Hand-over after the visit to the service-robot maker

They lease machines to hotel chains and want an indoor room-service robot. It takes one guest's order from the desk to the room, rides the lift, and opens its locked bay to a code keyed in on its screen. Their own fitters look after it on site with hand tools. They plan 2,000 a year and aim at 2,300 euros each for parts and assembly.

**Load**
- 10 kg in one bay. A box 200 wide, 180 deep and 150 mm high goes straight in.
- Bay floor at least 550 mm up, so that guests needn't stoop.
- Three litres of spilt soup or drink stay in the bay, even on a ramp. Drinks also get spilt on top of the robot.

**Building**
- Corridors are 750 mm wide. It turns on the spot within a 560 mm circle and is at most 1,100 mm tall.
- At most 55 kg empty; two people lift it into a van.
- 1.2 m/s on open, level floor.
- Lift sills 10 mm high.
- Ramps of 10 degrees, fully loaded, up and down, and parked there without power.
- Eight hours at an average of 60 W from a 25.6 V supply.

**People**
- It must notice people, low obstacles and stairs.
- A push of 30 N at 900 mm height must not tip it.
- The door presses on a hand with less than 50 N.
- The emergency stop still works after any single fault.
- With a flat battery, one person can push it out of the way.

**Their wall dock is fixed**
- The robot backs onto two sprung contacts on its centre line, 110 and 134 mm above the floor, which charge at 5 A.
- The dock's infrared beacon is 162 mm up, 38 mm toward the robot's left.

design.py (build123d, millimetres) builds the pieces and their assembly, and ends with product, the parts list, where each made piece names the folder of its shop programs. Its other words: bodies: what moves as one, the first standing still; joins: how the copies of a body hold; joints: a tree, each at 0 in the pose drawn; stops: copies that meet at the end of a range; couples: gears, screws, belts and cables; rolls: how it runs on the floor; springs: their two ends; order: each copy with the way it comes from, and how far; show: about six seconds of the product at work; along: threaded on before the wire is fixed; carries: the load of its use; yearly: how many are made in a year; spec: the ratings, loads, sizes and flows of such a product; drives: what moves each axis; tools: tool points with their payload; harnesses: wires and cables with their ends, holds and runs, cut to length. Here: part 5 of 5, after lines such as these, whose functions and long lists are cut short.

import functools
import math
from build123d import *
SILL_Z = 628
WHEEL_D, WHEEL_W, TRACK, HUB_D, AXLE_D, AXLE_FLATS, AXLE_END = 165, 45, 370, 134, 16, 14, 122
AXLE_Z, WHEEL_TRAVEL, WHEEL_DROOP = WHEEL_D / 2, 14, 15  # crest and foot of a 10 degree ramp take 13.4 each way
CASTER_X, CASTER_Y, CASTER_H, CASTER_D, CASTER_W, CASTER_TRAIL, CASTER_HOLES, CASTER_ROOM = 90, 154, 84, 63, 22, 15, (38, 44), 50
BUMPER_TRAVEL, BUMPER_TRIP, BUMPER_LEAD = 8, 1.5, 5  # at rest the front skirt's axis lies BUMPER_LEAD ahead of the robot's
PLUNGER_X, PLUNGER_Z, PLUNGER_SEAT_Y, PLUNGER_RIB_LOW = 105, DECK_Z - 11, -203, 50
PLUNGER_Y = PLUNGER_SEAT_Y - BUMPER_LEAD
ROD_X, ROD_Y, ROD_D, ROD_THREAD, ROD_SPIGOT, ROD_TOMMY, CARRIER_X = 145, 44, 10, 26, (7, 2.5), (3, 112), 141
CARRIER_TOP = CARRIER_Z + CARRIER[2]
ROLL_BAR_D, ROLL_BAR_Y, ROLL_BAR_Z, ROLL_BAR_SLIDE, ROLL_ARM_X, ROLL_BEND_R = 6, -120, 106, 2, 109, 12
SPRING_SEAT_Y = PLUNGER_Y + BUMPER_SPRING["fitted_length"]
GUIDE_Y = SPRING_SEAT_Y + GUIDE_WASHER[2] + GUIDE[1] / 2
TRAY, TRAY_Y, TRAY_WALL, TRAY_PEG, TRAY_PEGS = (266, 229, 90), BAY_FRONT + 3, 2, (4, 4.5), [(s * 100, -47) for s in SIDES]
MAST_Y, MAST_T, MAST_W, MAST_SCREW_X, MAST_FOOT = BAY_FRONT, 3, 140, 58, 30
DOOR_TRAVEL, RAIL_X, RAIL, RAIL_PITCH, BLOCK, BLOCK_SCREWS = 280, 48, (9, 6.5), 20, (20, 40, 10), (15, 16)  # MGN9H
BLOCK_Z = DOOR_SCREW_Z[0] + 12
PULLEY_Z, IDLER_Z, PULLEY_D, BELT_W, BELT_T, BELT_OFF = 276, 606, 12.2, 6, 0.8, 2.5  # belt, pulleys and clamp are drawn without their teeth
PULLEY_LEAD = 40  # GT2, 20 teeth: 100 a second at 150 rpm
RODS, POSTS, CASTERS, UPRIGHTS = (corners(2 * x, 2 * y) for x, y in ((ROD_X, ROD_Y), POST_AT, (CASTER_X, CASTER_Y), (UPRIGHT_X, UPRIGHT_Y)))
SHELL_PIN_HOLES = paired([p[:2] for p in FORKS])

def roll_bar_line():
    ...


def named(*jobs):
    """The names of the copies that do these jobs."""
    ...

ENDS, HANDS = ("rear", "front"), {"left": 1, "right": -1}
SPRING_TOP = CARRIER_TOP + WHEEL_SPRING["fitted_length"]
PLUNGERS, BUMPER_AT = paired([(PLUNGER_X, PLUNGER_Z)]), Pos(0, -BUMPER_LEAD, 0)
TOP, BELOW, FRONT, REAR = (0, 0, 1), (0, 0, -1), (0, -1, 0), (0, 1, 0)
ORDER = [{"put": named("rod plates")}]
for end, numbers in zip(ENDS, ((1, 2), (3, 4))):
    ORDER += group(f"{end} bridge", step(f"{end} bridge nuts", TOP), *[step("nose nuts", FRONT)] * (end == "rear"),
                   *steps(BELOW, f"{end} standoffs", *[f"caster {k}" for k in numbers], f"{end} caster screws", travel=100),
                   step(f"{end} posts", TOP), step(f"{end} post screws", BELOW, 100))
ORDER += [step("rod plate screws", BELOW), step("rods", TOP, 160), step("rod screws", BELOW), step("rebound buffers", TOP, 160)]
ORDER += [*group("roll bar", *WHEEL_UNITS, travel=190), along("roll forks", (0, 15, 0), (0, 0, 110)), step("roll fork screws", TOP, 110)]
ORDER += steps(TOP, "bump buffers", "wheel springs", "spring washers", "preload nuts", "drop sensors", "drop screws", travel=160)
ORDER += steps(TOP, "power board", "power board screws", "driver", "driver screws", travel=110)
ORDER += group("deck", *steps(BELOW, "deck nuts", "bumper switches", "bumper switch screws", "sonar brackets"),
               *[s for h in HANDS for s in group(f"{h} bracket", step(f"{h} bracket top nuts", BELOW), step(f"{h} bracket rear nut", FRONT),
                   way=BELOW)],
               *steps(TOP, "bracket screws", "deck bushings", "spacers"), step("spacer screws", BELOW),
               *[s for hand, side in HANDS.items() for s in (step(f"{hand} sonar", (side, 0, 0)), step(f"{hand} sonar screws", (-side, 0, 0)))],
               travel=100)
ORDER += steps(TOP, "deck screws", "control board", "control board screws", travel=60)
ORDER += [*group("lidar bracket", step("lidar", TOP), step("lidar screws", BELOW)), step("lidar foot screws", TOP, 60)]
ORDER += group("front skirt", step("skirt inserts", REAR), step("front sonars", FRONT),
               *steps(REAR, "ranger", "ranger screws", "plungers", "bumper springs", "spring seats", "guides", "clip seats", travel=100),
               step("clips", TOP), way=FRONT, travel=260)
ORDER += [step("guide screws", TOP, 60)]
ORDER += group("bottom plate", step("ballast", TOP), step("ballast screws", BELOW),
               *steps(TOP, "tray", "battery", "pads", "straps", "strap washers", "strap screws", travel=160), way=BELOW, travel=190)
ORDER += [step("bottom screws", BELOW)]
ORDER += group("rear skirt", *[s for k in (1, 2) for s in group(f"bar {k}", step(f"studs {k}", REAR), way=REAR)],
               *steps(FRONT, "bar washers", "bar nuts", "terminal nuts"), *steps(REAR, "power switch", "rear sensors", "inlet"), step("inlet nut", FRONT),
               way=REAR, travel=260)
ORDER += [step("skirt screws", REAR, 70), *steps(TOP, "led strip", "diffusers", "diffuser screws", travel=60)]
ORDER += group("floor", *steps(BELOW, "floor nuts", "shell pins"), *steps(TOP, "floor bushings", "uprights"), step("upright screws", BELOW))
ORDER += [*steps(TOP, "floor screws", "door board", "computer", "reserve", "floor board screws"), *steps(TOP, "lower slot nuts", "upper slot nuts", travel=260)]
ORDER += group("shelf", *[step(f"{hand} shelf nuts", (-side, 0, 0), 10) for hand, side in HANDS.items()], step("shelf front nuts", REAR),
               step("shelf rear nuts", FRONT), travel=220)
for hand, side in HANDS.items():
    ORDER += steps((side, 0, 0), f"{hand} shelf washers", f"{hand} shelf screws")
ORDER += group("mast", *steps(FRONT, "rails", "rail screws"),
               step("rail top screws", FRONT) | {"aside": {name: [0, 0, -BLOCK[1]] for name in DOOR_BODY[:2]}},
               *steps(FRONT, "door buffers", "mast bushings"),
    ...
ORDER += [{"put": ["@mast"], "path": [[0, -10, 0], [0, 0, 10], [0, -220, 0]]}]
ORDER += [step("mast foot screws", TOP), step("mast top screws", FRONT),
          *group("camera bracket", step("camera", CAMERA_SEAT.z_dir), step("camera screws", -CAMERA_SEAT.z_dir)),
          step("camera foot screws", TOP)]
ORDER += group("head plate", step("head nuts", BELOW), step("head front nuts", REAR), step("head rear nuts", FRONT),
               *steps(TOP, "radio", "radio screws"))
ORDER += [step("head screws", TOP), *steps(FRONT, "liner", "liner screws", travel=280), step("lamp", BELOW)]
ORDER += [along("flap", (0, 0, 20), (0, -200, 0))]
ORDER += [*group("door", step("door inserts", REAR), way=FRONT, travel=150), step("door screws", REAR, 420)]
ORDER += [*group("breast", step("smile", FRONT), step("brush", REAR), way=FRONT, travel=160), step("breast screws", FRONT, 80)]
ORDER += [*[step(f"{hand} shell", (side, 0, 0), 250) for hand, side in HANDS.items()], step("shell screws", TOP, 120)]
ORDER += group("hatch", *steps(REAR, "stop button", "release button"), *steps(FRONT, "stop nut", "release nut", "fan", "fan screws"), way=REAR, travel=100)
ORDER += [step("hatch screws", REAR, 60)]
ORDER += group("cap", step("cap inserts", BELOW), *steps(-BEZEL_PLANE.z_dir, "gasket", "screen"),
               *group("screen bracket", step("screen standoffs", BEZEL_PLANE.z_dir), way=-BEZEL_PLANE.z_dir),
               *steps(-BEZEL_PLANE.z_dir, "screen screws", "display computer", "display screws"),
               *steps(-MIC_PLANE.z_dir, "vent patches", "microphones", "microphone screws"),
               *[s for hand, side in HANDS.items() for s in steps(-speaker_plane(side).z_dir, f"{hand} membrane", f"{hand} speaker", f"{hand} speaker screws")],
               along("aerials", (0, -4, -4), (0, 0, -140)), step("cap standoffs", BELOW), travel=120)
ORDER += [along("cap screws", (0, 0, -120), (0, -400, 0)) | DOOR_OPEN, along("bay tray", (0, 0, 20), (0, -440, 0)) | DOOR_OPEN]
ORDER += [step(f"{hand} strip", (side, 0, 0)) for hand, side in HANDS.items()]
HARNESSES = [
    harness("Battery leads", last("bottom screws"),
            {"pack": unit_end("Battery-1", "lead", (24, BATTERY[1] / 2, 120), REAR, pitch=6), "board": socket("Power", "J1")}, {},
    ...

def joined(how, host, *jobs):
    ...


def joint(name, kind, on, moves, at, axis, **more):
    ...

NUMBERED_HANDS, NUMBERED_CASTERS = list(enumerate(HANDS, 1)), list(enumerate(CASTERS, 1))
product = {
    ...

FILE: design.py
    "joins": [
        *[j for e in ENDS for j in joined("press", f"{e} bridge", f"{e} standoffs", f"{e} bridge nuts")],
        *joined("press", "rear bridge", "nose nuts"),
        *[j for h in HANDS for j in joined("press", f"{h} bracket", f"{h} bracket top nuts", f"{h} bracket rear nut")],
        *[j for h in HANDS for j in joined("press", f"{h} carrier", f"{h} tip bush") + joined("glue", f"{h} shell", f"{h} strip")],
        *[[f"{buffer} buffer-{k}", f"Guide rod-{k}", "press"] for buffer in ("Rebound", "Bump") for k in range(1, 5)],
        *joined("press", "deck", "deck nuts"),
        *joined("snap", "deck", "deck bushings"),
        *joined("glue", "deck", "led strip"),
        *joined("press", "front skirt", "skirt inserts"),  # knurled and melted in, like those of door and cap
        *joined("snap", "front skirt", "front sonars"),
        *joined("press", "bar 1", "studs 1"),
        *joined("press", "bar 2", "studs 2"),
        *joined("snap", "rear skirt", "power switch", "rear sensors"),
        *joined("press", "floor", "floor nuts", "shell pins"),
        *[["Left shell-1" if x > 0 else "Right shell-1", pin, "snap"] for pin, (x, _) in zip(named("shell pins"), SHELL_PIN_HOLES)],
        *joined("snap", "floor", "floor bushings"),
        *joined("press", "shelf", "left shelf nuts", "right shelf nuts", "shelf front nuts", "shelf rear nuts"),
        *joined("press", "head plate", "head nuts", "head front nuts", "head rear nuts"),
        *joined("snap", "mast", "mast bushings"),
        *joined("snap", "liner", "lamp"),
        *joined("rests", "liner", "bay tray"),
        *joined("glue", "liner", "flap"),
        *joined("glue", "cap", "aerials", "left membrane", "right membrane", "vent patches"),
        *joined("press", "door", "door inserts"),
        *joined("glue", "breast", "smile", "brush"),  # adhesive tape, as in all the glued joins
        *joined("press", "cap", "cap inserts"),
        *joined("glue", "gasket", "cap", "screen"),
        *[[pad, strap, "glue"] for pad, strap in zip(named("pads"), named("straps"))],
        *joined("press", "screen bracket", "screen standoffs"),
    ],
    "joints": [
        *[joint(f"{h} suspension", "slide", "frame", f"{h} carrier", (s * ROD_X, 0, AXLE_Z), TOP, range=[-WHEEL_DROOP, WHEEL_TRAVEL]) for h,
          s in HANDS.items()],
        *[joint(f"{h} wheel", "hinge", f"{h} carrier", f"{h} hub", (s * TRACK / 2, 0, AXLE_Z), (1, 0, 0)) for h, s in HANDS.items()],
        *[joint(f"caster swivel {k}", "hinge", "frame", f"fork {k}", (x, y, CASTER_H - 10), TOP) for k, (x, y) in NUMBERED_CASTERS],
        *[joint(f"caster roll {k}", "hinge", f"fork {k}", f"roller {k}", (x, y + CASTER_TRAIL, CASTER_D / 2), (1, 0, 0)) for k,
          (x, y) in NUMBERED_CASTERS],
        joint("bumper", "slide", "frame", "bumper", (0, GUIDE_Y, PLUNGER_Z), REAR, range=[0, BUMPER_TRAVEL]),
        joint("door", "slide", "frame", "door", (0, MAST_Y - 5, BLOCK_Z), BELOW, range=[0, DOOR_TRAVEL]),
        joint("door pulley", "hinge", "frame", "pulley", (0, MAST_Y, PULLEY_Z), REAR),
        joint("door idler", "hinge", "frame", "idler", (0, MAST_Y - 5, IDLER_Z), REAR),
    ],
    "stops": [
        *[{"joint": f"{h} suspension", "at": WHEEL_TRAVEL, "between": [f"Axle carrier-{k}", f"Bump buffer-{k}"]} for k, h in NUMBERED_HANDS],
        *[{"joint": f"{h} suspension", "at": -WHEEL_DROOP, "between": [f"Bush keeper-{k}", f"Rebound buffer-{k}"]} for k, h in NUMBERED_HANDS],
        {"joint": "bumper", "at": 0, "between": ["Plunger clip-1", named("clip seats")[0]]},
        {"joint": "bumper", "at": BUMPER_TRAVEL, "between": ["Front skirt-1", "Rear skirt-1"]},
        {"joint": "door", "at": 0, "between": ["Rail block-1", "Door buffer-1"]},
        {"joint": "door", "at": DOOR_TRAVEL, "between": ["Rail block-1", "Door buffer-3"]},
    ],
    "couples": [
        {"follows": "door pulley", "drive": "door", "ratio": 360 / PULLEY_LEAD, "between": ["Drive pulley-1", "Belt clamp-1"], "belt": "Door belt-1"},
        {"follows": "door idler", "drive": "door pulley", "between": ["Idler pulley-1", "Drive pulley-1"], "belt": "Door belt-1"},
    ],
    "springs": [
        *[{"copy": f"Wheel spring-{k}", "from": ["left carrier" if x > 0 else "right carrier", [x, y, CARRIER_TOP]],
           "to": ["frame", [x, y, SPRING_TOP]]} for k, (x, y) in enumerate(RODS, 1)],
        {"copy": "Anti-roll bar-1", "from": ["left carrier", [*roll_bar_line()[0], ROLL_BAR_Z]], "to": ["right carrier", [*roll_bar_line()[-1], ROLL_BAR_Z]]},
        *[{"copy": f"Bumper spring-{k}", "from": ["bumper", [x, PLUNGER_Y, z]], "to": ["frame", [x, SPRING_SEAT_Y, z]]} for k,
          (x, z) in enumerate(PLUNGERS, 1)],
    ],
    "rolls": {"along": list(FRONT), "wheels": [[f"{h} wheel", f"Drive tyre-{k}"] for k,
        h in NUMBERED_HANDS] + [[f"caster roll {k}", f"Caster wheel-{k}"] for k, _ in NUMBERED_CASTERS]},
    "drives": [
        *[{"joint": f"{h} wheel", "by": [f"Hub motor stator-{k}", f"Hub motor rotor-{k}"], "rated": 5, "peak": 12, "speed": 840, "brake": True}
          for k, h in NUMBERED_HANDS],
        {"joint": "door", "by": ["Door motor-1", "Door motor shaft-1"], "rated": 40, "peak": 40, "speed": 100, "brake": True},
    ],
    "tools": [{"on": "Bay tray-1", "at": [0, 30, SILL_Z + TRAY_WALL], "payload_kg": 10}],
    "carries": [{"on": ["Bay tray-1"], "newtons": 100}],
    "harnesses": HARNESSES,
    "order": ORDER,
    "show": [
        {"light": True, "seconds": 0.3},
        {"move": {"roll": 700}, "seconds": 1.6},
        {"move": {"door": DOOR_TRAVEL}, "seconds": 2.8},
        {"move": {"door": 0}, "seconds": 2.8},
        {"move": {"roll": 0}, "seconds": 1.6},
    ],
    "spec": {"size": [490, 501, 980], "grams": 50000, "volts": 25.6, "watts": 60, "run_hours": 8},
}
